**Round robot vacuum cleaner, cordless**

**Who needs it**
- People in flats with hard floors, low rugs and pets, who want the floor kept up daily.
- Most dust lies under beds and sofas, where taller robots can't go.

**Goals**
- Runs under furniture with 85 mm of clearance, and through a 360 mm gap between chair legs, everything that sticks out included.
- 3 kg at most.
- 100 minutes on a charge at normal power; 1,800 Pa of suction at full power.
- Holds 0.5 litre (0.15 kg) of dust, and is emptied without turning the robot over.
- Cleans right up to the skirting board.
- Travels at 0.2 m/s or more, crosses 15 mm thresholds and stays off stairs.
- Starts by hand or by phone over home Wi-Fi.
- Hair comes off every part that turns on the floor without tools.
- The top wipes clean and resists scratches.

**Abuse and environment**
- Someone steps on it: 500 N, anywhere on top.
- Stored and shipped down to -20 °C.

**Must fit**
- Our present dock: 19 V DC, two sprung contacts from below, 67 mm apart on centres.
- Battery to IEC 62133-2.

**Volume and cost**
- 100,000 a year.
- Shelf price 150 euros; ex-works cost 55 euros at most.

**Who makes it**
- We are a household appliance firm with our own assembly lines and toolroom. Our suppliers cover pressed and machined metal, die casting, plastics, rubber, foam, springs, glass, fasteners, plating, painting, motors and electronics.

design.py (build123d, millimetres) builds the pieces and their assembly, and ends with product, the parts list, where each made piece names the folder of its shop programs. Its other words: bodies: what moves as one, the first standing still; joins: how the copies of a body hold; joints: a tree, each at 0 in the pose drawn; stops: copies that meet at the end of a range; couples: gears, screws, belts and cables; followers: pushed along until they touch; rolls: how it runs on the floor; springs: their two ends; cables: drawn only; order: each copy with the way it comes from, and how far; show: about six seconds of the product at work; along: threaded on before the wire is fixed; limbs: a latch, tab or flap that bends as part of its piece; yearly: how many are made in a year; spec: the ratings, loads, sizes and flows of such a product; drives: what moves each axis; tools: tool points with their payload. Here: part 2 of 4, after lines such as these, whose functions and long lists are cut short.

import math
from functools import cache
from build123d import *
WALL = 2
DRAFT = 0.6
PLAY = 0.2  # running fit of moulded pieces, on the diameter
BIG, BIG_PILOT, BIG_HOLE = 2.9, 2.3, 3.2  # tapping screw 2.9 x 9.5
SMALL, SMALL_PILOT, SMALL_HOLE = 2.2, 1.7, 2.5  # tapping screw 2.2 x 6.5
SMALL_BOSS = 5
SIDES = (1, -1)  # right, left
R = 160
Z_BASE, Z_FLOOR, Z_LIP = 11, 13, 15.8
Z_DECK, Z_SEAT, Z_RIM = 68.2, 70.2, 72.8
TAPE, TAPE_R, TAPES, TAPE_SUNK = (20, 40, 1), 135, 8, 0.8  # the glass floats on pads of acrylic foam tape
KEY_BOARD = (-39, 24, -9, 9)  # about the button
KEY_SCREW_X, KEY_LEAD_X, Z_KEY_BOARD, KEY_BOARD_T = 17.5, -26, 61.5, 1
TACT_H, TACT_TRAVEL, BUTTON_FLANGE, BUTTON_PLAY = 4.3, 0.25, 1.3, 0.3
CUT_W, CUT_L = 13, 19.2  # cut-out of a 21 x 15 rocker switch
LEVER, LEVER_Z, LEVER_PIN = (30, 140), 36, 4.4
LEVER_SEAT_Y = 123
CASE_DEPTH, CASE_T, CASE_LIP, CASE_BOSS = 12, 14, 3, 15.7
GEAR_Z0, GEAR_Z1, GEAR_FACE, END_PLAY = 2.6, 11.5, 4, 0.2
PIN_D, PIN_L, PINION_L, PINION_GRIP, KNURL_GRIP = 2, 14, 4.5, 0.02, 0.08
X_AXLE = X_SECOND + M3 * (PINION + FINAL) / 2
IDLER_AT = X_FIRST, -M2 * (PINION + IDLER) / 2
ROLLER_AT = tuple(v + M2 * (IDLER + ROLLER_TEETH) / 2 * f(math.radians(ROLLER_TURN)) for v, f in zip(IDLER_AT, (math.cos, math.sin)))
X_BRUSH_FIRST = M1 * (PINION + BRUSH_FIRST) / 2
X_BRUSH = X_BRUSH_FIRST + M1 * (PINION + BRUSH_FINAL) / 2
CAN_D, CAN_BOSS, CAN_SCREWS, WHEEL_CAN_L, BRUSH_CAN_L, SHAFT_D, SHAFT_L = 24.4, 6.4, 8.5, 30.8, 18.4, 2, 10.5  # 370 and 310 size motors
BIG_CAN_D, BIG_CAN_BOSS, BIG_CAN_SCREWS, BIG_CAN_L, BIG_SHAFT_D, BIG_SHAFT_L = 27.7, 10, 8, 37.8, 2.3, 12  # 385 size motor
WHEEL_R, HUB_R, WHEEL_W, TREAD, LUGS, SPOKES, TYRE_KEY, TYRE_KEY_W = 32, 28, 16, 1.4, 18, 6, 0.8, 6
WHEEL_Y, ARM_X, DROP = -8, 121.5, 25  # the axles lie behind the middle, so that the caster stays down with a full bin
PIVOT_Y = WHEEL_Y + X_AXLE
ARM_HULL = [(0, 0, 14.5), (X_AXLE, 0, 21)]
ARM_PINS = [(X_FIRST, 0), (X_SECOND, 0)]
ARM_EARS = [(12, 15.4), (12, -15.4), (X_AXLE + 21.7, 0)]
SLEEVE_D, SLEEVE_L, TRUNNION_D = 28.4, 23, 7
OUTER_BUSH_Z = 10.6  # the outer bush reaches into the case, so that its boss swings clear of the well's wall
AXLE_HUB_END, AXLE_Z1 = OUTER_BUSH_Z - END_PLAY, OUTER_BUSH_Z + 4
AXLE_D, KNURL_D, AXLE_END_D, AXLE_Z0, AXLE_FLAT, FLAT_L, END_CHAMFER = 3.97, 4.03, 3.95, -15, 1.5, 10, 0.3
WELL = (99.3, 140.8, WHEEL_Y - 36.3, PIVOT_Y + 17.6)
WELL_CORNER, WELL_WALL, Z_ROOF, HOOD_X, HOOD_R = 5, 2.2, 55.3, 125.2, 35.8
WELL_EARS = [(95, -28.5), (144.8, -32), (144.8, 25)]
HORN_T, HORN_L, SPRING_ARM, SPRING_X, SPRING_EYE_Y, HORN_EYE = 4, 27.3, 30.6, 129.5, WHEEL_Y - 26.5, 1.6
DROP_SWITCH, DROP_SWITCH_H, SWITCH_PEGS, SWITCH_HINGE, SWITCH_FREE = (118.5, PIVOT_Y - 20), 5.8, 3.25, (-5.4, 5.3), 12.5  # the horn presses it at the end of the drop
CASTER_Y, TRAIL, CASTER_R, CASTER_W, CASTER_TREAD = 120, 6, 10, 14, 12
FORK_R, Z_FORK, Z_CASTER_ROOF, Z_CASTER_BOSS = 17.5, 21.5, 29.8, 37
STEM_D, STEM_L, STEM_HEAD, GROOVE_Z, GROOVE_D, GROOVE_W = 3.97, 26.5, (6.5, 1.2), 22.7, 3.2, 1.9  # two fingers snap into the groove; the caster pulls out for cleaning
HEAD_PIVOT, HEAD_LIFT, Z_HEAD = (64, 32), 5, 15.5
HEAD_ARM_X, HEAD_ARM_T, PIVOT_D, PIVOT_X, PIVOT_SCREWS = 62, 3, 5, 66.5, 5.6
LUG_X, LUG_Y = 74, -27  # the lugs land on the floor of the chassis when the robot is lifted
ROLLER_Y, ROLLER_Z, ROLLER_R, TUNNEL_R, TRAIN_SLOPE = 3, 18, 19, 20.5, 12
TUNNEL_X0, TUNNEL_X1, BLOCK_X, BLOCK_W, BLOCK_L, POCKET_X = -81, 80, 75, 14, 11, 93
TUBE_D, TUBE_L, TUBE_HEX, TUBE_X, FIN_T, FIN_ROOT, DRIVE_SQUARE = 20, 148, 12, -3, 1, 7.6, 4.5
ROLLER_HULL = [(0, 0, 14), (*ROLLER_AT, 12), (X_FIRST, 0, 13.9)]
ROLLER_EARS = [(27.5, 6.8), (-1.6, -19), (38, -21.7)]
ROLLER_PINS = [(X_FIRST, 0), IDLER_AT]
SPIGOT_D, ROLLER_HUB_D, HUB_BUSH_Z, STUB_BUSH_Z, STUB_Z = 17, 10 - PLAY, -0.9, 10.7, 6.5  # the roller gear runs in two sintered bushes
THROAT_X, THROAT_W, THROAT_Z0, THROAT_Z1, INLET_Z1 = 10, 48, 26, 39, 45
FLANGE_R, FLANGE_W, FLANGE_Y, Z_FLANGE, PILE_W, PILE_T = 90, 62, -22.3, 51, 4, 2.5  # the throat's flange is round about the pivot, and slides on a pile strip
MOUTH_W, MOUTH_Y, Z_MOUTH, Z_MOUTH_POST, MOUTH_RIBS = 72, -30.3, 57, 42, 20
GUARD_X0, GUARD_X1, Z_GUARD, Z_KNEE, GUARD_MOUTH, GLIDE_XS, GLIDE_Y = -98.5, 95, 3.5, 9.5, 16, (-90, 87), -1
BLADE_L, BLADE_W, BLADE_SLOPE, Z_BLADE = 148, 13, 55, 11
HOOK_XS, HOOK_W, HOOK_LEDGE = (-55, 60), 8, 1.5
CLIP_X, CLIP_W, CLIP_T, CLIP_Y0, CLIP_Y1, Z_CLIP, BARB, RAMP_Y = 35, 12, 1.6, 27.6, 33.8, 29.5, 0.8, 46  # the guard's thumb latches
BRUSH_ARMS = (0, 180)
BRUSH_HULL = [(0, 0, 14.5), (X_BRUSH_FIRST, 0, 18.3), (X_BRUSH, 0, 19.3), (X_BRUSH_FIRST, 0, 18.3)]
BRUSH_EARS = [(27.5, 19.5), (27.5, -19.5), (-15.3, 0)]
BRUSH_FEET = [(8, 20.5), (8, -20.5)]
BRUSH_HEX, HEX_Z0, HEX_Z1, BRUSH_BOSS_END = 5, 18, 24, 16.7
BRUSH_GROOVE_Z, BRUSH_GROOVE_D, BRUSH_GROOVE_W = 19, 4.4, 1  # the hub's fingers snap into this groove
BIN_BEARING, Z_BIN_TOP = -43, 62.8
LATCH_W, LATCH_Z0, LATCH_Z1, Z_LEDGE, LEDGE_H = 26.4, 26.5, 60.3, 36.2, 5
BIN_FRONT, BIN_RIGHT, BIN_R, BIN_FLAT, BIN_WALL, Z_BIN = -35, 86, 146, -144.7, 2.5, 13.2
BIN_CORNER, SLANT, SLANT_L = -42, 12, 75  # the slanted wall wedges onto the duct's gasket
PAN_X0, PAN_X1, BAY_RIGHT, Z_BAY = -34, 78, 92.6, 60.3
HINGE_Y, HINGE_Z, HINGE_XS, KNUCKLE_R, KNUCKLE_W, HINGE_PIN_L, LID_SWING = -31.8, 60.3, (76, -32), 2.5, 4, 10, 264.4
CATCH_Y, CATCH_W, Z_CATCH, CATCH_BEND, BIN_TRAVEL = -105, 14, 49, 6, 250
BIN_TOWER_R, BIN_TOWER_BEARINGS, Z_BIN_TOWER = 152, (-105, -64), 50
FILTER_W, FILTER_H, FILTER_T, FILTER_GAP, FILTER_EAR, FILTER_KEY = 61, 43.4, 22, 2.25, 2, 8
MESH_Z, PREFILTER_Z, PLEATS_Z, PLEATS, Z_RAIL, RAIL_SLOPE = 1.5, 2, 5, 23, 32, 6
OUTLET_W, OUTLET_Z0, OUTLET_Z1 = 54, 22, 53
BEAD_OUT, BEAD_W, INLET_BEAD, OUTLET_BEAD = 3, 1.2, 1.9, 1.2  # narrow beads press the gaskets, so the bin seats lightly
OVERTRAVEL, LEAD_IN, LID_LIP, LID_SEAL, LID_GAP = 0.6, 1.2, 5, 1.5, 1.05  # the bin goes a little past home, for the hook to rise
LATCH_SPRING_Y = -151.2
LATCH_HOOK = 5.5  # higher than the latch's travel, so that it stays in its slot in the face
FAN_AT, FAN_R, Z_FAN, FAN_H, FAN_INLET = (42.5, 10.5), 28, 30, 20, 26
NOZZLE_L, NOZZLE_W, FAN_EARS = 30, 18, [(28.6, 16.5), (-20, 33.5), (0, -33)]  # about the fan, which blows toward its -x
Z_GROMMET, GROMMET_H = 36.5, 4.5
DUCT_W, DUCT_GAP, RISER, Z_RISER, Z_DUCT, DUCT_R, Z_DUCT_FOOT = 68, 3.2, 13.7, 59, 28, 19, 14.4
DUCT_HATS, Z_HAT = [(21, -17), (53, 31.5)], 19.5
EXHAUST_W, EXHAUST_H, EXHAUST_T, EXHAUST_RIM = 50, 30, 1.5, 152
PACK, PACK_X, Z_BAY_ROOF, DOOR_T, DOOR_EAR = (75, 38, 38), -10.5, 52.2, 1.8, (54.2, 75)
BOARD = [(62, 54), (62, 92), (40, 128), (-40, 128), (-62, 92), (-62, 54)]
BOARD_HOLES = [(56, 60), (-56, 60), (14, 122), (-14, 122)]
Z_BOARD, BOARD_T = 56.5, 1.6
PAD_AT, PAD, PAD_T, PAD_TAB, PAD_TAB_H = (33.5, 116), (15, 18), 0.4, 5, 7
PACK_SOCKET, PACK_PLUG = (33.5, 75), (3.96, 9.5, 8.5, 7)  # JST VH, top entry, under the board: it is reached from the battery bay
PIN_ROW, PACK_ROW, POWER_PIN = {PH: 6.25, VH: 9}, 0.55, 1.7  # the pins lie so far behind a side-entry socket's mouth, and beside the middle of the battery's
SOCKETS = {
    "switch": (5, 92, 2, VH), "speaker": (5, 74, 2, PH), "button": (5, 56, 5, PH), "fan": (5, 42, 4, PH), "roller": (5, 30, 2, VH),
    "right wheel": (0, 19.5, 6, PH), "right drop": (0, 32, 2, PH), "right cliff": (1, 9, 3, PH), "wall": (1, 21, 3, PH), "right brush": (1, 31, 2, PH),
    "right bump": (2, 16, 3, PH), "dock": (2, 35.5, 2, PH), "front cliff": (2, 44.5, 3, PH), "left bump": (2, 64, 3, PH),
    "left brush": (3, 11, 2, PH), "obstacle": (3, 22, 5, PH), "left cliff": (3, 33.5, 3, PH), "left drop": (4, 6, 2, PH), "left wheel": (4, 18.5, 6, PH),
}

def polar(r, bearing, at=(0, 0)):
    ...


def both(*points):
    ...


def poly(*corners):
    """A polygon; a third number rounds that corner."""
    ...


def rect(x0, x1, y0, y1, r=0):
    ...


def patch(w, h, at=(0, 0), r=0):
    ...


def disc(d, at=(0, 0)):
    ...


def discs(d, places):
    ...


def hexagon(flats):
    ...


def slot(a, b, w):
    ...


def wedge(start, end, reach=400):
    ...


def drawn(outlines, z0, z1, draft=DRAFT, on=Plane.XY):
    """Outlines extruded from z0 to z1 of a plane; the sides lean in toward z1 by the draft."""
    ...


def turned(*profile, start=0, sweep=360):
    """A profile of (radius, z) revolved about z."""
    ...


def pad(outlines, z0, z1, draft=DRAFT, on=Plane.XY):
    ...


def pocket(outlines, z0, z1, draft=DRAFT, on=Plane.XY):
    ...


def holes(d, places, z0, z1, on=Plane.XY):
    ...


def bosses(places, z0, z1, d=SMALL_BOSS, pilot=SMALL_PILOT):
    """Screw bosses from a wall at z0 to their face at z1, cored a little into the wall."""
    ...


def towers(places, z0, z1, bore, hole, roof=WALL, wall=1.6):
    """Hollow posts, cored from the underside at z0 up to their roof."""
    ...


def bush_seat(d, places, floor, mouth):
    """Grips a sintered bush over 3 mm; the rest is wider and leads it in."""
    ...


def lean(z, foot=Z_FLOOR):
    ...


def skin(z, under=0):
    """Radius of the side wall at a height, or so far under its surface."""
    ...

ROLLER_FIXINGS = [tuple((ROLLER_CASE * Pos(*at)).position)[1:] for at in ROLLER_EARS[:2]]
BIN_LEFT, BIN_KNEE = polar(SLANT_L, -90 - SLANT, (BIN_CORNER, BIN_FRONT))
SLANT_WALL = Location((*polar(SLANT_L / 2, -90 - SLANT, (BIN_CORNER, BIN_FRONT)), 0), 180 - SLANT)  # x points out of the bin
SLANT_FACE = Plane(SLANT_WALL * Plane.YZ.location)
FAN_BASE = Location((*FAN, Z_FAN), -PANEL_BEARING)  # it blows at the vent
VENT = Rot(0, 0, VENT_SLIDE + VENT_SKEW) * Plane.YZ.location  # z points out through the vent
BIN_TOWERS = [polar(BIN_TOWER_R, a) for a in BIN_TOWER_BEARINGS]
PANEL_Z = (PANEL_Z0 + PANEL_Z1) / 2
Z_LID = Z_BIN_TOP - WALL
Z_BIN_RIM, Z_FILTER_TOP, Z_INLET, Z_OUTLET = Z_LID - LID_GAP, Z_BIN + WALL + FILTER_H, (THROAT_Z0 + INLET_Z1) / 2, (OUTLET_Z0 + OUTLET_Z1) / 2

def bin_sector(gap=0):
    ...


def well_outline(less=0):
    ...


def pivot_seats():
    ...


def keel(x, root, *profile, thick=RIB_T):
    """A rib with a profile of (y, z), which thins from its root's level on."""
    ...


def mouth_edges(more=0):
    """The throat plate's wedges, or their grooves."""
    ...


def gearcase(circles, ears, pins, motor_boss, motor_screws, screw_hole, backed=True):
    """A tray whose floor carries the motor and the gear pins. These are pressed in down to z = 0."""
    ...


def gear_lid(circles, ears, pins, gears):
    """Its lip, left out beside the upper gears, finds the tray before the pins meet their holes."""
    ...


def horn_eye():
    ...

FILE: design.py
@cache
def make_right_arm():
    axle, eye_z = [(X_AXLE, 0)], SPRING_X - ARM_X
    seat = GEAR_Z0 - END_PLAY
    with BuildPart() as arm:
        add(gearcase(ARM_HULL, ARM_EARS, ARM_PINS, CAN_BOSS, CAN_SCREWS, 2.2))
        pad(disc(SLEEVE_D + 0.3) - disc(CAN_D + 0.3), 0, -SLEEVE_L)  # the inner journal
        pad(rect(SLEEVE_D / 2 - 1, SLEEVE_D / 2 + 3, -1.2, 1.2), 0, WELL[0] + WELL_WALL + 0.3 - ARM_X)  # bears on the well's wall
        pad(discs(12, axle), seat, seat - 5.1)
        bush_seat(8, axle, seat - 4, seat)  # bush 4 x 8 x 4
        holes(5, axle, seat - 6, seat)
        pad(rect(-HORN_T / 2, HORN_T / 2, -HORN_L, -ARM_HULL[0][2] + 1) + rect(-HORN_T / 2, HORN_EYE - 0.8, -SPRING_ARM - 2.2, -HORN_L), 0, CASE_DEPTH)
        pad(poly((-8, -11.5), (-HORN_T / 2, -20.5), (HORN_T / 2, -20.5), (10.5, -17), (10.5, -14.5), (0, -13.5)), 0, 3, 0)  # braces the horn
        pad(horn_eye(), eye_z - 1, eye_z + 1, 0)
        holes(1.34, [(HORN_EYE, -SPRING_ARM)], 0, CASE_DEPTH)  # the spring hooks in here
    return arm.part


def make_left_arm():
    with BuildPart() as arm:
        add(make_right_arm())
        mirror(about=Plane.XZ, mode=Mode.REPLACE)
    return arm.part


def make_arm_lid():
    axle, seat = [(X_AXLE, 0)], GEAR_Z1 + END_PLAY
    collar = WELL[1] - WELL_WALL - 0.3 - ARM_X
    with BuildPart() as lid:
        add(gear_lid(ARM_HULL, ARM_EARS, ARM_PINS, patch(27, 60, ARM_PINS[1])))
        pad(discs(12, axle), seat, CASE_BOSS)
        pad(discs(10.6, axle), seat, OUTER_BUSH_Z)  # slimmer beside the second gear
        bush_seat(8, axle, OUTER_BUSH_Z + 4, OUTER_BUSH_Z)  # bush 4 x 8 x 4
        holes(5, axle, seat, CASE_BOSS)
        pad(disc(TRUNNION_D + 3), CASE_T, collar)
        pad(disc(TRUNNION_D), collar, collar + 2.8, 0)
        pocket(disc(3.8), CASE_DEPTH, collar + 1.3)
    return lid.part


def make_roller_gearcase():
    with BuildPart() as case:
        add(gearcase(ROLLER_HULL, ROLLER_EARS, ROLLER_PINS, BIG_CAN_BOSS, BIG_CAN_SCREWS, 2.8, backed=False))
        pad(disc(SPIGOT_D, ROLLER_AT), -WALL, HUB_BUSH_Z + 4, 0)
        bush_seat(14, [ROLLER_AT], HUB_BUSH_Z, HUB_BUSH_Z + 4)  # bush 10 x 14 x 4
        holes(ROLLER_HUB_D + 0.6, [ROLLER_AT], -WALL, WALL)
    return case.part


def make_roller_gear_lid():
    with BuildPart() as lid:
        add(gear_lid(ROLLER_HULL, ROLLER_EARS, ROLLER_PINS, rect(-5, IDLER_AT[0] + 3, IDLER_AT[1] - 15, IDLER_AT[1] + 3)))
        pad(disc(8.6, ROLLER_AT), STUB_BUSH_Z, CASE_BOSS, 0)
        bush_seat(6, [ROLLER_AT], STUB_BUSH_Z + 4, STUB_BUSH_Z)  # bush 3 x 6 x 4
        holes(4, [(0, 0)], CASE_DEPTH, BIG_SHAFT_L + 0.7)  # clears the motor's shaft
    return lid.part


def make_brush_gearcase():
    with BuildPart() as case:
        add(gearcase(BRUSH_HULL, BRUSH_EARS, [(X_BRUSH_FIRST, 0)], CAN_BOSS, CAN_SCREWS, 2.2))
        pad([slot((x, y), (x + 1, y * 0.8), 7) for x, y in BRUSH_FEET], 0, WALL, 0)
        holes(SMALL_HOLE, BRUSH_FEET, 0, WALL)
        holes(4 + PLAY, [(X_BRUSH, 0)], 0, WALL)
    return case.part


def make_brush_gear_lid():
    out, seat = [(X_BRUSH, 0)], GEAR_Z1 + END_PLAY
    with BuildPart() as lid:
        add(gear_lid(BRUSH_HULL, BRUSH_EARS, [(X_BRUSH_FIRST, 0)], rect(X_BRUSH - 14, X_BRUSH + 30, -30, 30)))
        pad(discs(14, out), seat, BRUSH_BOSS_END)
        bush_seat(10, out, seat + 4, seat)  # bush 6 x 10 x 4
        holes(8, out, seat, BRUSH_BOSS_END)  # leaves the seal's edge free
    return lid.part


# ---------------------------------------------------------------- wheels and caster
def make_axle():
    with BuildPart() as axle:
        pad(disc(AXLE_END_D), AXLE_Z0, AXLE_Z0 + FLAT_L, 0)  # knurled in the wheel; it passes the bush
        pad(disc(AXLE_D), AXLE_Z0 + FLAT_L, AXLE_Z1, 0)
        ends = axle.edges().filter_by(GeomType.CIRCLE).sort_by(Axis.Z)
        chamfer([ends[0], ends[-1]], END_CHAMFER)
        pad(disc(KNURL_D), GEAR_Z0, AXLE_HUB_END, 0)  # knurled under the gear
        pocket(rect(AXLE_FLAT, 3, -3, 3), AXLE_Z0, AXLE_Z0 + FLAT_L, 0)
    return axle.part


def tyre_keys(row):
    """Two rows, half a pitch apart, each from one edge to the middle: their flanks drive the tyre, and their ends keep it on both ways."""
    return [Rot(0, 0, 360 * (k + row / 2) / SPOKES) * rect(HUB_R - 1, HUB_R + TYRE_KEY, -TYRE_KEY_W / 2, TYRE_KEY_W / 2) for k in range(SPOKES)]


def make_wheel():
    """Its closed side lies on z = 0."""
    socket = FLAT_L - 0.3
    with BuildPart() as wheel:
        for row, edge in enumerate((0, WHEEL_W)):
            pad(disc(2 * HUB_R) + tyre_keys(row), WHEEL_W / 2, edge)
        pocket(disc(2 * HUB_R - 3.6), WHEEL_W, WALL)
        pad(disc(8.6), WALL, WALL + socket)
        pad([Rot(0, 0, 360 * k / SPOKES) * rect(3.5, HUB_R - 1.2, -0.65, 0.65) for k in range(SPOKES)], WALL, WALL + 7)
        holes(AXLE_END_D - KNURL_GRIP, [(0, 0)], WALL, WALL + socket)
        pad(rect(AXLE_FLAT - 0.05, 3, -2, 2), WALL, WALL + socket - 2)  # keys on the axle's flat
        pocket(disc(2 * HUB_R - 9) - disc(2 * HUB_R - 12), 0, 0.5, 0)
    return wheel.part


def make_tyre():
    step = 360 / LUGS
    with BuildPart() as tyre:
        pad(disc(2 * (WHEEL_R - TREAD)) - disc(2 * HUB_R - 1.2), 0, WHEEL_W, 0)  # stretched on
        ring = disc(2 * WHEEL_R) - disc(2 * WHEEL_R - 5)
        for row, edge in enumerate((0, WHEEL_W)):  # two rows of lugs, half a pitch apart
            pad([ring & wedge(step * (k + row / 2 - 0.3), step * (k + row / 2 + 0.3), 50) for k in range(LUGS)], WHEEL_W / 2, edge, 0)
            pocket(tyre_keys(row), WHEEL_W / 2, edge, 0)
    return tyre.part


def hood(less=0, wall=0):
    span = rect(WELL[0] + wall, HOOD_X - less, WHEEL_Y - 40, WHEEL_Y + 40)
    return drawn(disc(2 * (HOOD_R - less), (WHEEL_Y, WHEEL_R)), 0, R, 0, Plane.YZ) & drawn(span, WHEEL_R, Z_SEAT)


def well_room():
    return drawn(well_outline(WELL_WALL), WHEEL_R, Z_ROOF - WALL) + hood(WALL, WELL_WALL)


def spring_eye():
    """The eye for the spring's hook, and the notch under it."""
    y, z = SPRING_EYE_Y, WHEEL_R + SPRING_ARM
    return drawn([disc(1.3, (y + 0.2, z)), rect(y - 0.1, y + 3, z - 3.3, z - 1.7)], SPRING_X - 2, SPRING_X + 2, 0, Plane.YZ)


@cache
def make_right_housing():
    drop = math.radians(DROP)
    slot_end = PIVOT_Y - (Z_ROOF - WHEEL_R) * math.tan(drop) - HORN_T / 2 / math.cos(drop)
    with BuildPart() as housing:
        pad(well_outline(), WHEEL_R, Z_ROOF)
        add(hood())
        middle = (WELL[0] + WELL[1]) / 2
        pad([slot((x, y), (x + math.copysign(5, middle - x), y), 7.6) for x, y in WELL_EARS], WHEEL_R, WHEEL_R + WALL, 0)
        add([well_room(), pivot_seats()], mode=Mode.SUBTRACT)
        holes(BIG_HOLE, WELL_EARS, WHEEL_R, WHEEL_R + WALL)
        pad(rect(HOOD_X - 1, ARM_X + CASE_T, WHEEL_Y - 4, WHEEL_Y + 4), Z_ROOF - WALL, WHEEL_R + ARM_HULL[1][2] - 0.03, 0)  # the arm's upper stop
        pocket(rect(ARM_X - 0.6, ARM_X + CASE_DEPTH + 0.6, slot_end, PIVOT_Y + HORN_T / 2 + 0.4), Z_ROOF - WALL, Z_ROOF, 0)  # its rear end stops the drop
        pad(rect(SPRING_X - 1.4, SPRING_X + 1.4, SPRING_EYE_Y - 5.5, SPRING_EYE_Y + 2.6), Z_ROOF, WHEEL_R + SPRING_ARM + 1.7)
        add(spring_eye(), mode=Mode.SUBTRACT)
        pad(discs(1.9, [(DROP_SWITCH[0] + s * SWITCH_PEGS, DROP_SWITCH[1]) for s in SIDES]), Z_ROOF, Z_ROOF + 3, 0)
    return housing.part


def make_left_housing():
    with BuildPart() as housing:
        add(make_right_housing())
        mirror(about=Plane.YZ, mode=Mode.REPLACE)
    return housing.part


def make_caster_fork():
    top, inner = Z_FORK + WALL, CASTER_W / 2 + 0.3
    # the roller's pin snaps in from below, past a spring finger; the solid part behind and above it takes the load
    y, z, r, root = -TRAIL, CASTER_R, PIN_D / 2 + 0.05, CASTER_R + 6
    finger = y + r + 0.05
    outline = poly((-13, Z_FORK), (y - 3.6, z - 3.6, 2), (finger + 1.5, z - 3.6, 1), (finger + 1.5, root, 1), (12, Z_FORK))
    mouth = poly((y - r, z), (y - r, 0), (finger, 0), (finger, z - 3), (y + 0.65, z - 2.2), (y + 0.65, z - 0.9), (finger, z - 0.45), (finger, root), (y + 0.45, root), (y + 0.45, z))
    cheek = drawn(outline - [disc(2 * r, (y, z)), mouth], -15, 15, 0, Plane.YZ)
    with BuildPart() as fork:
        pad(disc(2 * FORK_R), Z_FORK, top, 0)
        pad(disc(8.4), top, Z_CASTER_ROOF - 0.05)
        for s in SIDES:
            add(cheek & drawn(patch(3, 40, (s * (inner + 1.45), 0)), Z_FORK, 0))
        holes(STEM_D + PLAY, [(0, 0)], Z_FORK, Z_CASTER_ROOF)
    return fork.part


def make_caster_roller():
    half, bore = CASTER_TREAD / 2, (PIN_D - KNURL_GRIP) / 2  # the pin turns with it
    with BuildPart() as roller:
        with BuildSketch(Plane.XZ):
            with BuildLine():
                ThreePointArc((CASTER_R - 1.8, -half), (CASTER_R, 0), (CASTER_R - 1.8, half))
                Polyline((CASTER_R - 1.8, half), (bore, half), (bore, -half), (CASTER_R - 1.8, -half))
            make_face()
        revolve(axis=Axis.Z)
        for s in SIDES:
            pocket(disc(2 * CASTER_R - 6.4) - disc(5.4), s * half, s * 1)
            pad(disc(5.4) - disc(2 * bore), s * half, s * CASTER_W / 2, 0)  # hubs leave a gap for hair, which slips off once the roller is out
    return roller.part


def make_caster_stem():
    with BuildPart() as stem:
        pad(disc(STEM_D), 0, STEM_L, 0)
        chamfer(stem.edges().group_by(Axis.Z)[-1], END_CHAMFER)
        pad(disc(STEM_HEAD[0]), 0, -STEM_HEAD[1], 0)
        chamfer(stem.edges().group_by(Axis.Z)[0], END_CHAMFER)
        pocket(disc(6) - disc(GROOVE_D), GROOVE_Z, GROOVE_Z + GROOVE_W, 0)
    return stem.part


# ---------------------------------------------------------------- roller head
def arch(r, x0, x1):
    legs = disc(2 * r, (ROLLER_Y, ROLLER_Z)) + rect(ROLLER_Y - r - 1, ROLLER_Y + r + 1, 0, ROLLER_Z)
    return drawn(legs, -R, R, 0, Plane.YZ) & drawn(rect(x0, x1, ROLLER_Y - r, ROLLER_Y + r), Z_HEAD, Z_BAY)


def throat(back=MOUTH_Y):
    return drawn(patch(THROAT_W, THROAT_Z1 - THROAT_Z0, (THROAT_X, (THROAT_Z0 + THROAT_Z1) / 2), 2), -ROLLER_Y + 10, -back, -DRAFT, Plane.XZ)


def inlet_outline(more=0):
    """In x and z."""
    return patch(THROAT_W + 2 * more, INLET_Z1 - THROAT_Z0 + 2 * more, (THROAT_X, Z_INLET), 2 + more)


def swing(r):
    """All that lies within r of the head's pivot."""
    return drawn(disc(2 * r, HEAD_PIVOT), -R, R, 0, Plane.YZ)


def spigot_notch():
    r = SPIGOT_D / 2 + 0.1
    return drawn(disc(2 * r, (ROLLER_Y, ROLLER_Z)) + rect(ROLLER_Y - r, ROLLER_Y + r, Z_HEAD, ROLLER_Z), TUNNEL_X0 - WALL, TUNNEL_X0 + 1, 0, Plane.YZ)


def make_roller_housing():
    end, outer, top = TUNNEL_X0 - WALL, TUNNEL_R + WALL, Z_HEAD + WALL
    rear, front, (pivot_y, pivot_z) = ROLLER_Y - outer, ROLLER_Y + outer, HEAD_PIVOT
    arm = (front - 5, Z_HEAD), (pivot_y + 4.5, Z_HEAD), (pivot_y + 4.5, pivot_z + 2), (pivot_y + 2, pivot_z + 4.5), (pivot_y - 3, pivot_z + 4.5), (front + 5, 27), (front - 5, 27)
    with BuildPart() as housing:
        add(arch(outer, end - 2, TUNNEL_X1 + WALL))
        for y, z in ROLLER_FIXINGS:  # fins for the gearcase
            pad(rect(end - 2, TUNNEL_X0 + 0.3, y - 7, y + 4.5), Z_HEAD, z + 3.2)
        pocket(rect(-R, end, -R, R), Z_BASE, Z_BAY, 0)
        pad(rect(TUNNEL_X1, POCKET_X + WALL, ROLLER_Y - BLOCK_W / 2 - 2.3, ROLLER_Y + BLOCK_W / 2 + 2.3), Z_HEAD, ROLLER_Z + BLOCK_W / 2 + 2.1)
        # throat and its flange
        pad(rect(THROAT_X - THROAT_W / 2 - 2.4, THROAT_X + THROAT_W / 2 + 2.4, FLANGE_Y - 1, ROLLER_Y - 8), Z_HEAD, THROAT_Z1 + 2.2)
        add(drawn(rect(THROAT_X - FLANGE_W / 2, THROAT_X + FLANGE_W / 2, MOUTH_Y, FLANGE_Y + 0.3), Z_HEAD, Z_FLANGE) & swing(FLANGE_R))
        # arms with their pivots, and lugs that end the drop
        for s in SIDES:
            add(keel(s * HEAD_ARM_X, Z_HEAD, *arm, thick=HEAD_ARM_T))
            pad(disc(PIVOT_D, HEAD_PIVOT), s * HEAD_ARM_X, s * (PIVOT_X + 2), 0, Plane.YZ)
        pad([rect(s * LUG_X - 3, s * LUG_X + 3, LUG_Y, rear + 1) for s in SIDES], Z_HEAD, top, 0)
        # ledges for the guard's hooks, and plates with windows for its latches
        pad([rect(x - HOOK_W / 2, x + HOOK_W / 2, rear - HOOK_LEDGE, rear + 1) for x in HOOK_XS], Z_HEAD, top, 0)
        pad([rect(s * CLIP_X - CLIP_W, s * CLIP_X + CLIP_W, front - 1, RAMP_Y + 2) for s in SIDES], Z_HEAD, top, 0)
        pocket([rect(s * CLIP_X - CLIP_W / 2 - 0.5, s * CLIP_X + CLIP_W / 2 + 0.5, CLIP_Y0 - 0.2, CLIP_Y1 + 0.2) for s in SIDES], Z_HEAD, top, 0)
        add([arch(TUNNEL_R, TUNNEL_X0, TUNNEL_X1), throat(), spigot_notch()], mode=Mode.SUBTRACT)
        pocket(rect(TUNNEL_X1 - 2, POCKET_X, ROLLER_Y - BLOCK_W / 2 - 0.25, ROLLER_Y + BLOCK_W / 2 + 0.25), Z_HEAD, ROLLER_Z + BLOCK_W / 2 + 0.1)
        pocket(rect(THROAT_X - THROAT_W / 2, THROAT_X + THROAT_W / 2, FLANGE_Y - 0.3, rear), Z_HEAD, THROAT_Z0 - 2.2)
        holes(SMALL_HOLE, ROLLER_FIXINGS, end, TUNNEL_X0 + 1, Plane.YZ)
    return housing.part


def make_pivot_cap():
    screws = [(0, s * PIVOT_SCREWS) for s in SIDES]
    with BuildPart() as cap:
        pad(slot(*screws, 5.6), 0, WALL, 0)
        holes(SMALL_HOLE, screws, 0, WALL)
    return cap.part


def make_throat_plate():
    """It stands between head and bin, and takes the push of the bin's gasket."""
    seat = inlet_outline(PILE_W + 0.5)
    with BuildPart() as plate:
        pad(rect(THROAT_X - MOUTH_W / 2 + 2, THROAT_X + MOUTH_W / 2 - 2, Z_FLOOR, Z_MOUTH), -MOUTH_Y, -MOUTH_Y - WALL, 0, Plane.XZ)
        add(mouth_edges())
        pad(seat, -MOUTH_Y - WALL, -FLANGE_Y, 0, Plane.XZ)
        add(drawn(seat, -MOUTH_Y, -FLANGE_Y, 0, Plane.XZ) & swing(FLANGE_R + PILE_T - 0.04), mode=Mode.SUBTRACT)
        pocket(inlet_outline(), -MOUTH_Y, -FLANGE_Y, -DRAFT, Plane.XZ)
    return plate.part


def tube_section():
    return disc(TUBE_D) - hexagon(TUBE_HEX) - [patch(FIN_T + 0.1, TUBE_D / 2, (0, s * (FIN_ROOT + TUBE_D / 4))) for s in SIDES]


def make_roller_tube():
    with BuildPart() as tube:
        pad(tube_section(), -TUBE_L / 2, TUBE_L / 2, 0)
    return tube.part


def roller_cap():
    """A flange on z = 0 to 2 and a hollow hexagon plug under it."""
    with BuildPart() as cap:
        pad(disc(TUBE_D + 6), 0, WALL, 0)
        pad(hexagon(TUBE_HEX - 0.05), 0, -8)
        pocket(hexagon(TUBE_HEX - 3.2), -8, 0)
    return cap.part


def make_drive_cap():
    with BuildPart() as cap:
        add(roller_cap())
        pad(patch(DRIVE_SQUARE + 0.1, DRIVE_SQUARE + 0.1, r=0.5), WALL, WALL + 7.5)
        pocket(disc(1.6), 0, WALL + 6)
    return cap.part


def make_idle_cap():
    with BuildPart() as cap:
        add(roller_cap())
        pad(disc(6), 0, -7)
        holes(3 - KNURL_GRIP, [(0, 0)], -6, WALL)  # pin 3 x 16
    return cap.part


def make_end_block():
    with BuildPart() as block:
        pad(patch(BLOCK_W, BLOCK_W, r=1), 0, BLOCK_L)
        pocket(patch(BLOCK_W - 3.2, BLOCK_W - 3.2, r=0.5), BLOCK_L, 5)
        pocket(disc(5.94), 0, 4, 0)  # bush 3 x 6 x 4
        holes(4, [(0, 0)], 0, 5)
    return block.part


def blade_seat(z):
    """y of the ramp that carries the floor blade, at a height."""
    return ROLLER_Y - TUNNEL_R + (Z_BLADE - z) / math.tan(math.radians(BLADE_SLOPE))


def trough(x0, x1, floor):
    """The guard's hollow. Its rear side is the ramp that leads dirt into the roller."""
    rear, front, mouth, plate = ROLLER_Y - TUNNEL_R, ROLLER_Y + TUNNEL_R, ROLLER_Y + GUARD_MOUTH, Z_GUARD + WALL
    slack = lean(Z_HEAD, Z_BLADE)
    section = poly((rear - slack, Z_HEAD), (rear, Z_BLADE), (blade_seat(floor), floor), *[(mouth, z) for z in sorted({floor, plate})], (front - slack, Z_KNEE + 1), (front, Z_HEAD))
    return drawn(section, -R, R, 0, Plane.YZ) & drawn(rect(x0, x1, -R, R), Z_HEAD, floor)


def troughs():
    """Under the gearcase, round the roller, through the mouth, and under the end block."""
    plate = Z_GUARD + WALL
    return [trough(GUARD_X0 - 1, TUNNEL_X0 - 1.6, plate), trough(TUNNEL_X0, TUNNEL_X1, plate), trough(TUNNEL_X0 + 1.5, BLOCK_X - 1, Z_GUARD), trough(TUNNEL_X1 + WALL, GUARD_X1 - WALL, plate)]


def hook_eyes():
    return drawn([rect(x - HOOK_W / 2 - 0.3, x + HOOK_W / 2 + 0.3, LUG_Y, ROLLER_Y - TUNNEL_R - 1.7) for x in HOOK_XS], Z_KNEE - 1, Z_HEAD + WALL + 0.1)


def clip_faces():
    """A latch is a U-spring. In y and z: the inside of the U, and its outer leg's face up to the tip of the square barb."""
    slack, bend, barb = lean(Z_CLIP, Z_KNEE), Z_CLIP - CLIP_T, Z_HEAD + WALL + 0.05
    inside = [(CLIP_Y0 + CLIP_T, Z_KNEE), (CLIP_Y0 + CLIP_T + slack, bend, 1.2), (CLIP_Y1 - CLIP_T - slack, bend, 1.2), (CLIP_Y1 - CLIP_T, Z_KNEE)]
    return inside, [(CLIP_Y1 - 0.1, Z_KNEE), (CLIP_Y1, barb), (CLIP_Y1 + 0.2 + BARB, barb)]


def ramp_edge():
    """In y and z: the lower edge of the ribs that lift the head over a threshold, from the guard's sole by the parting to their nose."""
    sole, nose = (ROLLER_Y + GUARD_MOUTH + 1, Z_GUARD), (RAMP_Y, Z_FLOOR)
    return sole, (sole[0] + (nose[0] - sole[0]) * (Z_KNEE - Z_GUARD) / (Z_FLOOR - Z_GUARD), Z_KNEE), nose


def ramp_xs():
    return [s * CLIP_X + t * (CLIP_W / 2 + 2.5) for s in SIDES for t in SIDES]


def make_guard():
    rear, front, plate = ROLLER_Y - TUNNEL_R - WALL, ROLLER_Y + TUNNEL_R + WALL, Z_GUARD + WALL
    (sole, knee, nose), (inside, face) = ramp_edge(), clip_faces()
    tip, z_barb = face[-1]
    clip = poly((front - 1, Z_KNEE), *inside, *face, (tip, z_barb + 0.5), (CLIP_Y1 - 0.1, z_barb + 3.5), (CLIP_Y1 - 0.2, Z_CLIP, 2.8), (CLIP_Y0 + 0.2, Z_CLIP, 2.8),
                (CLIP_Y0, Z_KNEE + 2.5), (front - 1, Z_KNEE + 2.5))
    with BuildPart() as guard:
        pad(rect(GUARD_X0, GUARD_X1, rear, front), Z_KNEE, Z_HEAD)
        add(drawn(poly((rear, Z_KNEE), (blade_seat(Z_GUARD) - 2.7, Z_GUARD), sole, (front, Z_KNEE)), -R, R, 0, Plane.YZ) & drawn(rect(GUARD_X0, GUARD_X1, -R, R), Z_KNEE, Z_GUARD))
        for x in ramp_xs():
            add([keel(x, Z_KNEE, sole, knee, (front - 1, Z_KNEE)), keel(x, Z_KNEE, knee, nose, (nose[0] - 0.1, Z_HEAD), (front - 1, Z_HEAD), (front - 1, Z_KNEE))])
        add([keel(x, Z_GUARD, *[(GLIDE_Y + y, z) for y, z in ((-12, Z_GUARD), (-6, 0), (6, 0), (12, Z_GUARD))], thick=2.4) for x in GLIDE_XS])
        add(troughs(), mode=Mode.SUBTRACT)
        holes(SPIGOT_D + 0.4, [(ROLLER_Y, ROLLER_Z)], TUNNEL_X0 - 3, TUNNEL_X0 + 1, Plane.YZ)
        pocket(patch(4, BLOCK_W + 3, (TUNNEL_X1 + 1, ROLLER_Y)), Z_HEAD + 1, ROLLER_Z - BLOCK_W / 2 - 0.1)  # carries the end block
        pad(patch(2, 10, (BLOCK_X + BLOCK_L + 1.1, ROLLER_Y)), plate, Z_HEAD)  # and keeps it on the roller
        # eyes that hook over the housing's ledges at the rear, thumb latches at the front
        for x in HOOK_XS:
            pad(rect(x - HOOK_W / 2 - 2.3, x + HOOK_W / 2 + 2.3, rear - 2.6, rear - 0.15), Z_KNEE, Z_HEAD + 2 * WALL + 0.1)
            pad(rect(x - HOOK_W / 2 - 2.3, x + HOOK_W / 2 + 2.3, rear - 2.6, rear + 1), Z_KNEE, Z_HEAD)
        add(hook_eyes(), mode=Mode.SUBTRACT)
        add([drawn(clip, s * CLIP_X - CLIP_W, s * CLIP_X + CLIP_W, 0, Plane.YZ) & drawn(patch(CLIP_W, 2 * R, (s * CLIP_X, 0)), Z_KNEE, Z_CLIP + 1) for s in SIDES])
    return guard.part


# ---------------------------------------------------------------- side brush
def make_brush_hub():
    """The end of the drive's hexagon lies on z = 0."""
    top = HEX_Z1 - HEX_Z0 - 0.3
    arms = lambda outline: [Rot(0, 0, a) * outline for a in BRUSH_ARMS]
    with BuildPart() as hub:
        pad(disc(22), 0.3, -1.7)
        pad(arms(rect(7, 20, -3.2, 3.2, 1)), 0.3, -4.2)
        pad(disc(9), 0.3, top)
        pocket(hexagon(BRUSH_HEX + 0.1), top, 0)
        # two fingers with beads for the drive's groove
        tip, mid = BRUSH_GROOVE_D / 2 + 0.05, HEX_Z1 - BRUSH_GROOVE_Z - BRUSH_GROOVE_W / 2
        pocket([patch(3.8, 3.8, (0, s * 3.4)) for s in SIDES], 0.3, top + 1, 0)
        pad([patch(2.6, 1.1, (0, s * 3.1)) for s in SIDES], 0, top)
        pad([poly((s * (tip + 0.55), mid - 0.75), (s * tip, mid - 0.2), (s * tip, mid + 0.2), (s * (tip + 0.55), mid + 0.75)) for s in SIDES], -1.2, 1.2, 0, Plane.YZ)
        pocket(arms(rect(9, 21, -1.75, 1.75)), -4.2, -1.5, 0)
    return hub.part


# ---------------------------------------------------------------- bin
def bin_outline(less=0):
    """In plan."""
    slanted = SLANT_WALL * rect(-less, 100, -200, 200)
    return (rect(BIN_LEFT + less, BIN_RIGHT - less, BIN_FLAT + less, BIN_FRONT - less) & disc(2 * (BIN_R - less))) - slanted


def bin_inlet(reach=0):
    return drawn(inlet_outline(), -BIN_FRONT + 3, -BIN_FRONT - 1 - reach, 0, Plane.XZ)


def outlet_outline(more=0):
    return patch(OUTLET_W + 2 * more, OUTLET_Z1 - OUTLET_Z0 + 2 * more, (0, Z_OUTLET), 2 + more)


def bin_outlet(reach=0):
    return Solid.extrude(SLANT_FACE.offset(-3).location * outlet_outline(), (-4 - reach, 0, 0))


def bead(outline):
    return outline(BEAD_OUT + BEAD_W / 2) - outline(BEAD_OUT - BEAD_W / 2)


def tray_lead_ins():
    """Chamfers under the front edge of the tray's wings."""
    corner = poly((BIN_FRONT - LEAD_IN, Z_BIN), (BIN_FRONT + 0.5, Z_BIN), (BIN_FRONT + 0.5, Z_BIN + LEAD_IN + 0.5))
    return [drawn(corner, x0, x1, 0, Plane.YZ) for x0, x1 in ((BIN_LEFT, PAN_X0), (PAN_X1, BAY_RIGHT + 1))]


def finger_lip():
    """In x and z: the lip that a fingertip lifts the lid's catch by."""
    root, tip = (BIN_RIGHT + 0.1, Z_CATCH - 3.2), (BIN_RIGHT + 4.9, Z_CATCH - 6)
    return [root, tip, (tip[0], tip[1] + 1.7), (root[0], root[1] + 1.7)]


def hinge_bore(d, x0, x1):
    return drawn(disc(d, (HINGE_Y, HINGE_Z)), x0, x1, 0, Plane.YZ)


def catch_window(reach=0):
    return drawn(rect(CATCH_Y - 4, CATCH_Y + 4, Z_CATCH - 0.15, Z_CATCH + 3.6), BIN_RIGHT - 0.5, BIN_RIGHT + 2 + reach, 0, Plane.YZ)

def make_bin():
    floor, side, edge = Z_BIN + WALL, FILTER_W / 2 + 0.3, R - WALL - 0.3
    front, back, low = HINGE_Y + KNUCKLE_R, HINGE_Y - KNUCKLE_R, HINGE_Z - KNUCKLE_R
    bracket = poly((BIN_FRONT - 1.2, low), (front, low, 2.4), (front, Z_BIN_TOP, 2.4), (back, Z_BIN_TOP, 2.4), (back, Z_BIN_RIM), (BIN_FRONT - 1.2, Z_BIN_RIM))
    rail = -BIN_WALL - FILTER_GAP - FILTER_EAR
    opened = rail - (Z_RAIL - floor) * math.tan(math.radians(RAIL_SLOPE))
    wedge_face = poly((rail, Z_BIN), (rail, floor + 1), (opened, Z_RAIL), (opened - 1.3, Z_RAIL), (opened - 1.5, Z_BIN))
    with BuildPart() as box:
        tray = (rect(BIN_LEFT, BAY_RIGHT - 0.25, -R, BIN_FRONT) & disc(2 * edge)) - SLANT_WALL * rect(0, 100, -200, 200)
        pad(tray, Z_BIN, floor)
        pad(rect(PAN_X0, PAN_X1, -R, BIN_FRONT) & disc(2 * edge), Z_BIN, Z_BASE, 0)
        pocket(rect(PAN_X0 + WALL, PAN_X1 - WALL, -R, BIN_FRONT - 1) & disc(2 * edge - 3), floor, Z_BIN, 0)
        pad(bin_outline() - bin_outline(BIN_WALL), Z_BIN, Z_BIN_RIM)
        add([bin_inlet(), bin_outlet(), *tray_lead_ins()], mode=Mode.SUBTRACT)
        # beads for the gaskets, and a post that the lid lands on
        pad(bead(inlet_outline), -BIN_FRONT - INLET_BEAD, -BIN_FRONT + 1, -5, Plane.XZ)
        pad(bead(outlet_outline), OUTLET_BEAD + lean(Z_OUTLET), -1, -20, SLANT_FACE)
        pad(rect(BIN_RIGHT - 6, BIN_RIGHT - 1.2, CATCH_Y + 8, CATCH_Y + 10.2), Z_BIN, Z_LID - LID_LIP)
        # rails for the filter's ears: wide at their mouth, they wedge it onto its gasket
        for y0, y1 in ((side, side + FILTER_EAR + 1), (-SLANT_L / 2, -side)):
            add(SLANT_WALL * (drawn(wedge_face, -R, R, 0, Plane.XZ) & drawn(rect(-20, 0, y0, y1), Z_BIN, Z_RAIL)))
        pad(SLANT_WALL * rect(opened - 1.5, -1.2, side + FILTER_EAR, side + FILTER_EAR + WALL), Z_BIN, Z_RAIL)
        # hinge brackets, and the barb for the lid's catch
        for x, s in zip(HINGE_XS, SIDES):
            pad(bracket, x, x - s * KNUCKLE_W, 0, Plane.YZ)
            add(hinge_bore(PIN_D - KNURL_GRIP, x, x - s * KNUCKLE_W), mode=Mode.SUBTRACT)
        pad(poly((BIN_RIGHT - 1, Z_CATCH), (BIN_RIGHT + 0.6, Z_CATCH), (BIN_RIGHT + 0.6, Z_CATCH + 0.6), (BIN_RIGHT - 1, Z_CATCH + 3.6)), -CATCH_Y - 3.4, -CATCH_Y + 3.4, 0, Plane.XZ)
        # webbed towers for the face, guides and spring peg for the latch
        pad([Rot(0, 0, a) * rect(BIN_R - 1.4, BIN_TOWER_R, -1.3, 1.3) for a in BIN_TOWER_BEARINGS], Z_BIN, Z_BIN_TOWER - 1)
        towers(BIN_TOWERS, Z_BASE + 1.2, Z_BIN_TOWER, 4.7, SMALL_HOLE, wall=1.4)
        pad([patch(2.2, 6, (s * (LATCH_W / 2 + 1.3), BIN_FLAT - 2)) for s in SIDES], Z_BIN, 56)
        pad(disc(3.8, (0, LATCH_SPRING_Y)), Z_BIN, Z_BIN + 6)
    return box.part


def make_bin_lid():
    front, back, low = HINGE_Y + KNUCKLE_R, HINGE_Y - KNUCKLE_R, HINGE_Z - KNUCKLE_R
    knuckle = poly((front, Z_BIN_TOP, 2), (front, low, 2.4), (back, low, 2.4), (back, Z_LID), (BIN_FRONT - 2, Z_LID), (BIN_FRONT - 2, Z_BIN_TOP))
    tab = patch(1.5, CATCH_W, (BIN_RIGHT + 0.5, CATCH_Y))
    grille = lean(Z_FILTER_TOP, Z_BIN) - BIN_WALL - FILTER_GAP - FILTER_T
    with BuildPart() as lid:
        pad(bin_outline(0.4) + patch(2.5, CATCH_W, (BIN_RIGHT, CATCH_Y)), Z_LID, Z_BIN_TOP, 0)
        pad((bin_outline(3.9) - bin_outline(5.2)) - rect(-R, -12, -114, 0), Z_LID, Z_LID - LID_LIP)  # stiffens the lid inside its gasket
        for y0, y1 in ((4, 18), (-18, -4)):  # keep the filter down, and wedge its top onto its gasket
            pad(SLANT_WALL * rect(grille - 2.6, grille + 0.8, y0, y1), Z_LID, Z_FILTER_TOP + 0.1, 0)
            pad(SLANT_WALL * rect(grille - 2.6, grille, y0, y1), Z_FILTER_TOP + 0.1, Z_FILTER_TOP - 2.5, 15)
        pad(tab, Z_LID, Z_CATCH - 3.5)
        add(drawn(poly(*finger_lip()), -R, R, 0, Plane.XZ) & drawn(patch(CATCH_W - 3, 20, (CATCH_Y, Z_CATCH - 5)), BIN_RIGHT, BAY_RIGHT, on=Plane.YZ))
        add(catch_window(), mode=Mode.SUBTRACT)
        for x, s in zip(HINGE_XS, SIDES):
            ends = x - s * (KNUCKLE_W + 0.3), x - s * HINGE_PIN_L
            pad(knuckle, *ends, 0, Plane.YZ)
            add(hinge_bore(PIN_D + PLAY, *ends), mode=Mode.SUBTRACT)
    return lid.part


def latch_window(reach=0):
    return drawn(rect(-LATCH_W / 2 - 0.3, LATCH_W / 2 + 0.3, LATCH_Z0, LATCH_Z1, 0.5), R - 4, R + 1 + reach, 0, Plane.XZ)


def face_ends():
    return drawn(bin_sector(0.7), Z_BASE, Z_BIN_TOP)


def make_bin_face():
    inner = BIN_R + 0.5
    with BuildPart() as face:
        add(turned((skin(Z_BASE), Z_BASE), (skin(Z_BIN_TOP), Z_BIN_TOP, 0.5), (inner, Z_BIN_TOP), (inner, Z_LID),
                   (skin(Z_LID, WALL), Z_LID), (skin(Z_BASE, WALL), Z_BASE), start=180, sweep=180))
        add(face_ends(), mode=Mode.INTERSECT)
        add(latch_window(), mode=Mode.SUBTRACT)
        # way for the hook, screw bosses
        pocket(rect(-LATCH_W / 2 - 0.3, LATCH_W / 2 + 0.3, -156.85, -151.05), Z_LID, Z_BIN_TOP, 0)
        bosses(BIN_TOWERS, Z_LID, Z_BIN_TOWER)
    return face.part


def make_latch():
    """Its profile lies in the product's y and z."""
    back, out, inside, lip = BIN_FLAT + 0.05, -159.1, -156.7, Z_LEDGE - LEDGE_H
    profile = poly((back, 24), (back, Z_LID), (-151.2, Z_LID), (-151.2, Z_LID + 1.8), (-155.8, Z_LID + LATCH_HOOK), (inside, Z_LID + LATCH_HOOK), (inside, Z_LID - 2.2), (back - 2.2, Z_LID - 2.2),
                   (back - 2.2, Z_LEDGE), (out + 2.2, Z_LEDGE), (out + 1.1, Z_LEDGE + 1), (out, Z_LEDGE + 1),
                   (out, lip), (inside - 0.3, lip), (inside - 0.3, 21), (inside + 1.6, 21), (inside + 1.6, Z_LEDGE - 2.2), (back - 2.2, Z_LEDGE - 2.2), (back - 2.2, 24))
    with BuildPart() as latch:
        for s in SIDES:
            pad(profile, 0, s * LATCH_W / 2, on=Plane.YZ)
        pad(disc(3.8, (0, LATCH_SPRING_Y)), Z_LEDGE - 2, Z_LEDGE - 6, 0)
    return latch.part


def make_filter_frame():
    """Its grille lies on z = 0, toward the dirt. Turned round, its grip keeps the ears out of the rails."""
    w, h = FILTER_W - 4, FILTER_H - 4
    with BuildPart() as frame:
        pad(patch(FILTER_W, FILTER_H, r=1), FILTER_T, 0)
        pad(patch(FILTER_W + 2 * FILTER_EAR, FILTER_H - 2, r=1), FILTER_T, FILTER_T - FILTER_EAR, 0)
        pad(patch(1.6, FILTER_H - 2), 0, -FILTER_KEY)
        pocket(patch(w, h), FILTER_T, MESH_Z)
        pocket([patch(12.4, 18.2, (s * x, t * 9.9), 1) for x in (7.6, 21.5) for s in SIDES for t in SIDES], 0, MESH_Z, 0)
    return frame.part


# ---------------------------------------------------------------- duct
def duct_plan(less=0):
    riser = rect(DUCT_GAP + less, RISER - less, -DUCT_W / 2 + less, DUCT_W / 2 - less)
    run = disc(2 * (DUCT_R - less), FAN_AT) + rect(RISER - 5, FAN_AT[0], FAN_AT[1] - DUCT_R + less, FAN_AT[1] + DUCT_R - less)
    return riser, run


def duct_mouth(reach=0):
    return drawn(outlet_outline(), DUCT_GAP + 3, DUCT_GAP - 1 - reach, 0, Plane.YZ)


def duct_rooms():
    return [drawn(outline, Z_DUCT_FOOT, top - WALL) for outline, top in zip(duct_plan(WALL), (Z_RISER, Z_DUCT))]


def make_duct():
    """It stands on a gasket, which its feet squeeze as they seat on the chassis' bosses."""
    with BuildPart() as duct:
        for outline, top in zip(duct_plan(), (Z_RISER, Z_DUCT)):
            pad(outline, Z_DUCT_FOOT, top)
        pad([slot(at, (at[0], FAN_AT[1]), 9) for at in DUCT_HATS], Z_DUCT_FOOT, Z_HAT + WALL)
        add([*duct_rooms(), duct_mouth()], mode=Mode.SUBTRACT)
        holes(FAN_INLET, [FAN_AT], Z_DUCT - WALL, Z_DUCT)
        pocket([slot(at, (at[0], FAN_AT[1]), SMALL_BOSS + 0.5) - duct_plan()[1] for at in DUCT_HATS], Z_DUCT_FOOT, Z_HAT)
        holes(SMALL_HOLE, DUCT_HATS, Z_HAT, Z_HAT + WALL)
    return duct.part


def make_exhaust_duct():
    """A tray on the fan's nozzle, in the frame of the vent. Its rim presses into the exhaust foam."""
    across, _, mouth = (VENT.inverse() * FAN_BASE * Pos(-NOZZLE_L, FAN_R - NOZZLE_W / 2)).position
    outline = lambda less: patch(EXHAUST_W - 2 * less, EXHAUST_H - 2 * less, (0, PANEL_Z - 0.5), 3 - less)
    with BuildPart() as tray:
        pad(outline(0), EXHAUST_RIM, mouth - EXHAUST_T)
        chamfer(tray.edges().group_by(Axis.Z)[-1], 0.5)  # the foam slides past it as the shell goes on
        pocket(outline(EXHAUST_T), EXHAUST_RIM, mouth)
        pocket(patch(NOZZLE_W + 0.06, FAN_H + 0.06, (across, Z_FAN + FAN_H / 2)), mouth - EXHAUST_T, mouth, 0)
    return tray.part


# ---------------------------------------------------------------- cut from sheet or strip
# width, height, thickness, and the opening's width and height; None for the height means round. Gaskets are of soft polyurethane foam, 7 kPa at 25 %
SHEETS = {
    "inlet_gasket": (THROAT_W + 12, INLET_Z1 - THROAT_Z0 + 12, 4, THROAT_W + 1, INLET_Z1 - THROAT_Z0 + 1),
    "outlet_gasket": (OUTLET_W + 11, OUTLET_Z1 - OUTLET_Z0 + 11, 3, OUTLET_W + 1, OUTLET_Z1 - OUTLET_Z0 + 1),
    "fan_gasket": (FAN_INLET + 10, None, 3, FAN_INLET, None),
    "filter_gasket": (FILTER_W - 0.4, FILTER_H - 0.4, 3, FILTER_W - 7, FILTER_H - 7),
    "prefilter": (FILTER_W - 4.5, FILTER_H - 4.5, PLEATS_Z - PREFILTER_Z, 0, 0),  # open-celled, as is the exhaust foam
    "exhaust_foam": (52, 32, 3, 0, 0),
    "battery_pad": (60, 30, 2, 0, 0),
    "glass_tape": (*TAPE, 0, 0),
    "inlet_flap": (THROAT_W + 4, INLET_Z1 - THROAT_Z0 + 10, 0.5, 0, 0),
    "roller_fin": (TUBE_L, ROLLER_R - FIN_ROOT, FIN_T, 0, 0),
    "floor_blade": (BLADE_L, BLADE_W, 1, 0, 0),
    "felt_washer": (16, None, 2, 6.6, None),
    "brush_seal": (13, None, 1, 5.2, None),  # felt: it keeps hair out and hardly drags
    "filter_mesh": (FILTER_W - 4.5, FILTER_H - 4.5, PREFILTER_Z - MESH_Z, 0, 0),
}


def sheet(name):
    w, h, t, hole_w, hole_h = SHEETS[name]
    with BuildPart() as piece:
        with BuildSketch():
            RectangleRounded(w, h, 1) if h else Circle(w / 2)
            if hole_w:
                RectangleRounded(hole_w, hole_h, 1, mode=Mode.SUBTRACT) if h else Circle(hole_w / 2, mode=Mode.SUBTRACT)
        extrude(amount=t)
    return piece.part


def make_inlet_gasket(): return sheet("inlet_gasket")
def make_outlet_gasket(): return sheet("outlet_gasket")
def make_fan_gasket(): return sheet("fan_gasket")
def make_filter_gasket(): return sheet("filter_gasket")
def make_exhaust_foam(): return sheet("exhaust_foam")
def make_battery_pad(): return sheet("battery_pad")
def make_inlet_flap(): return sheet("inlet_flap")
def make_roller_fin(): return sheet("roller_fin")
def make_floor_blade(): return sheet("floor_blade")
def make_felt_washer(): return sheet("felt_washer")
def make_brush_seal(): return sheet("brush_seal")
def make_filter_mesh(): return sheet("filter_mesh")
def make_prefilter(): return sheet("prefilter")
def make_glass_tape(): return sheet("glass_tape")


def make_lid_gasket():
    with BuildPart() as gasket:
        pad(bin_outline(0.4) - bin_outline(3.6), 0, LID_SEAL, 0)
    return gasket.part


def make_duct_gasket():
    with BuildPart() as gasket:
        pad(list(duct_plan(-0.6)), 0, 2, 0)
        pocket(list(duct_plan(WALL + 0.6)), 0, 2, 0)
    return gasket.part


def make_charging_pad():
    inner, outer = PAD[0] / 2 + PAD_T, PAD[0] / 2 + 2 * PAD_T
    with BuildPart() as contact:
        pad(patch(*PAD, r=1), 0, PAD_T, 0)
        channel = poly((-outer, PAD_TAB_H), (-outer, 0, 2 * PAD_T), (outer, 0, 2 * PAD_T), (outer, PAD_TAB_H), (inner, PAD_TAB_H), (inner, PAD_T, PAD_T), (-inner, PAD_T, PAD_T), (-inner, PAD_TAB_H))
        pad(channel, -PAD_TAB / 2, PAD_TAB / 2, 0, Plane.XZ)
    return contact.part


# wire, outside diameter, active coils, free length, fitted length, ends
SPRINGS = {
    "wheel_spring": (0.7, 6, 64, 55, PIVOT_Y - HORN_EYE - SPRING_EYE_Y, "hooks"),  # with the rated wheel torque, still less than the weight holds up
    "bumper_spring": (0.4, 4.6, 10, 22, LEVER[1] - 1.8 - LEVER_SEAT_Y, "closed"),
    "latch_spring": (0.5, 5.6, 10, 27, Z_LEDGE - 2.2 - Z_BIN, "closed"),
}


def coil(name):
    wire, outer, _, _, fitted, _ = SPRINGS[name]
    with BuildPart() as spring:
        pad(disc(outer) - disc(outer - 2 * wire), 0, fitted, 0)
    return spring.part


def make_wheel_spring(): return coil("wheel_spring")
def make_bumper_spring(): return coil("bumper_spring")
def make_latch_spring(): return coil("latch_spring")


def make_main_board():
    with BuildPart() as board:
        pad(poly(*BOARD), 0, BOARD_T, 0)
        holes(SMALL_HOLE, BOARD_HOLES, 0, BOARD_T)
        holes(POWER_PIN, [at for name in ("battery", "switch", "roller") for at in socket_pins(name)], 0, BOARD_T)
    return board.part


def socket_place(name):
    """The middle of a socket's mouth on the main board's edge, and the bearing that it faces."""
    edge, along = SOCKETS[name][:2]
    a, b = BOARD[edge], BOARD[(edge + 1) % len(BOARD)]
    run = math.degrees(math.atan2(b[1] - a[1], b[0] - a[0]))
    return polar(along, run, a), run - 90


def socket_pins(name):
    if name not in SOCKETS:
        return [(PACK_SOCKET[0] + PACK_ROW, PACK_SOCKET[1] + k * PACK_PLUG[0]) for k in (-1, 0, 1)]
    (mouth, bearing), (ways, kind) = socket_place(name), SOCKETS[name][2:]
    return [polar(kind[0] * ((ways - 1) / 2 - k), bearing - 90, polar(-PIN_ROW[kind], bearing, mouth)) for k in range(ways)]


def make_button_board():
    with BuildPart() as board:
        pad(rect(*KEY_BOARD), 0, KEY_BOARD_T, 0)
        holes(SMALL_HOLE, both((KEY_SCREW_X, 0)), 0, KEY_BOARD_T)
    return board.part


# ---------------------------------------------------------------- bought
def pan_screw(d, length, head, high, point):
    with BuildPart() as screw:
        add(turned((0, -length), (d * (0.1 if point else 0.38), -length), (d / 2, -length + d * (0.8 if point else 0.12)), (d / 2, 0), (head / 2, 0), (head / 2, high * 0.55), (head * 0.32, high), (0, high)))
        pocket(patch(head * 0.5, head * 0.12) + patch(head * 0.12, head * 0.5), high, high * 0.45, 0)
    return screw.part


def sleeve(bore, outside, length):
    with BuildPart() as ring:
        pad(disc(outside) - disc(bore), 0, length, 0)
    return ring.part


def dowel(d, length):
    with BuildPart() as pin:
        pad(disc(d), 0, length, 0)
        chamfer(pin.edges().filter_by(GeomType.CIRCLE), d / 10)
    return pin.part


def motor_can(d, length, boss=CAN_BOSS, boss_h=1.5, screws=CAN_SCREWS, thread=2, shaft=SHAFT_D, tabs=2.5):
    with BuildPart() as can:
        pad(disc(d), 0, 3 - length, 0)
        fillet(can.edges().group_by(Axis.Z)[-1], 0.8)
        pad(disc(d - 1), 3 - length, -length, 0)
        pad(disc(boss), 0, boss_h, 0)
        pad(disc(6), -length, -length - 1, 0)
        pad([patch(2, 0.4, (0, s * 8)) for s in SIDES], -length, -length - tabs, 0)  # terminals
        holes(shaft + 0.04, [(0, 0)], 2, -length - 1)
        holes(thread, [(0, s * screws) for s in SIDES], 0, -4)
    return can.part


def motor_shaft(back, d=SHAFT_D, front=SHAFT_L, knurl=0.04):
    with BuildPart() as shaft:
        pad(disc(d), -back, front, 0)
        chamfer(shaft.edges().filter_by(GeomType.CIRCLE), 0.2)
        if knurl:
            pad(disc(d + knurl), GEAR_Z0, GEAR_Z0 + GEAR_FACE, 0)
    return shaft.part


def make_encoder_board():
    with BuildPart() as board:
        pad(disc(23) - disc(6.4) - [patch(2.1, 0.5, (0, s * 8)) for s in SIDES], 0, -1.2, 0)
        pad([patch(2, 4, (8.5, 0))], -1.2, -4.5, 0)  # Hall pair
        pad([patch(3.4, 10, (-8.6, 0))], -1.2, -5.5, 0)  # socket
    return board.part


def make_fan():
    top, ear = FAN_H, Z_GROMMET + 1.5 - Z_FAN
    with BuildPart() as fan:
        pad(disc(2 * FAN_R) + rect(-NOZZLE_L, 0, FAN_R - NOZZLE_W, FAN_R), 0, top, 0)
        pad([slot((0.75 * x, 0.75 * y), (x, y), 9.6) for x, y in FAN_EARS], ear, ear + 1.5, 0)
        pocket(disc(2 * FAN_R - 2.8) + rect(-NOZZLE_L - 1, 0, FAN_R - NOZZLE_W + 1.4, FAN_R - 1.4), 1.4, top - 1.4, 0)
        pad(disc(32), top, top + 12, 0)  # stator and driver
        holes(FAN_INLET, [(0, 0)], 0, 2)
        holes(3.04, [(0, 0)], 0, top + 10)
        holes(6, FAN_EARS, ear, ear + 1.5)
    return fan.part


def make_impeller():
    with BuildPart() as impeller:
        pad(disc(46), FAN_H - 3.6, FAN_H - 2.4, 0)
        pad([slot(polar(12, 40 * k), polar(22, 40 * k - 40), 1) for k in range(9)], 3.4, FAN_H - 3.6, 0)  # swept back: it turns counter-clockwise, toward the nozzle
        pad(disc(46) - disc(FAN_INLET), 2.4, 3.4, 0)
        pad(disc(9), FAN_H - 10, FAN_H - 3.6, 0)
        pad(disc(3), FAN_H - 3, FAN_H + 9.9, 0)
    return impeller.part


def make_grommet():
    with BuildPart() as grommet:
        add(turned((2, 0), (4.5, 0), (4.5, 1.5), (3, 1.5), (3, 3), (4.5, 3), (4.5, GROMMET_H), (2, GROMMET_H)))
    return grommet.part


def make_battery():
    length, w, h = PACK
    with BuildPart() as pack:
        pad(patch(w, h, (0, h / 2), 9.4), -length / 2, length / 2, 0, Plane.YZ)
        fillet(pack.edges().group_by(Axis.X)[0] + pack.edges().group_by(Axis.X)[-1], 1)
    return pack.part


def make_rocker_housing():
    with BuildPart() as housing:
        pad(patch(21, 15, r=1), 0, 2, 0)
        pad(patch(CUT_L - 0.3, CUT_W - 0.3), 0, -12.5, 0)
        pad([poly(*[(s * x, z) for x, z in ((9.4, -1.3), (10.15, -2.2), (9.4, -8))]) for s in SIDES], -2.9, 2.9, 0, Plane.XZ)  # snap wedges
        pocket(patch(CUT_L - 2.3, CUT_W - 1.7), 2, -4.6, 0)
        holes(1.3, [(0, 1)], -6.1, 6.1, Plane.XZ)
        pad([patch(0.8, 4.8, (x, 0)) for x in (0, 7)], -12.5, -20, 0)  # tabs
    return housing.part


def make_rocker():
    r, rise = CUT_L / 2 - 1.3, math.tan(math.radians(10))
    with BuildPart() as rocker:
        pad(disc(2 * r) & poly((0, 1.3), (r, 1.3 + r * rise), (r, -2), (-r, -2), (-r, 1.3 + r * rise)), -5.5, 5.5, 0, Plane.XZ)
        pad(disc(1.2), -6.05, 6.05, 0, Plane.XZ)
    return rocker.part


def make_tact_body():
    with BuildPart() as body:
        pad(patch(6, 6), 0, 3.5, 0)
        pad([patch(9, 0.7, (0, s * 2.25)) for s in SIDES], 0, 0.3, 0)
        holes(3.6, [(0, 0)], 3.5, 2.5 - TACT_TRAVEL)
    return body.part


def make_tact_button():
    with BuildPart() as key:
        pad(disc(3.5), 2.5, TACT_H, 0)
    return key.part


def make_drop_switch():
    with BuildPart() as case:
        pad(rect(-6.4, 6.4, -1.5, 5) - discs(2, both((SWITCH_PEGS, 0))), 0, DROP_SWITCH_H, 0)
        for z in (0.3, 4.6):
            pad(patch(1.8, 1.6, (SWITCH_HINGE[0], 5.1)), z, z + 0.9, 0)
        pad([patch(0.5, 3.5, (x, -3.25)) for x in (-5.08, 0, 5.08)], 2.3, 3.5, 0)
        holes(0.56, [SWITCH_HINGE], 0.6, 5.2)
    return case.part
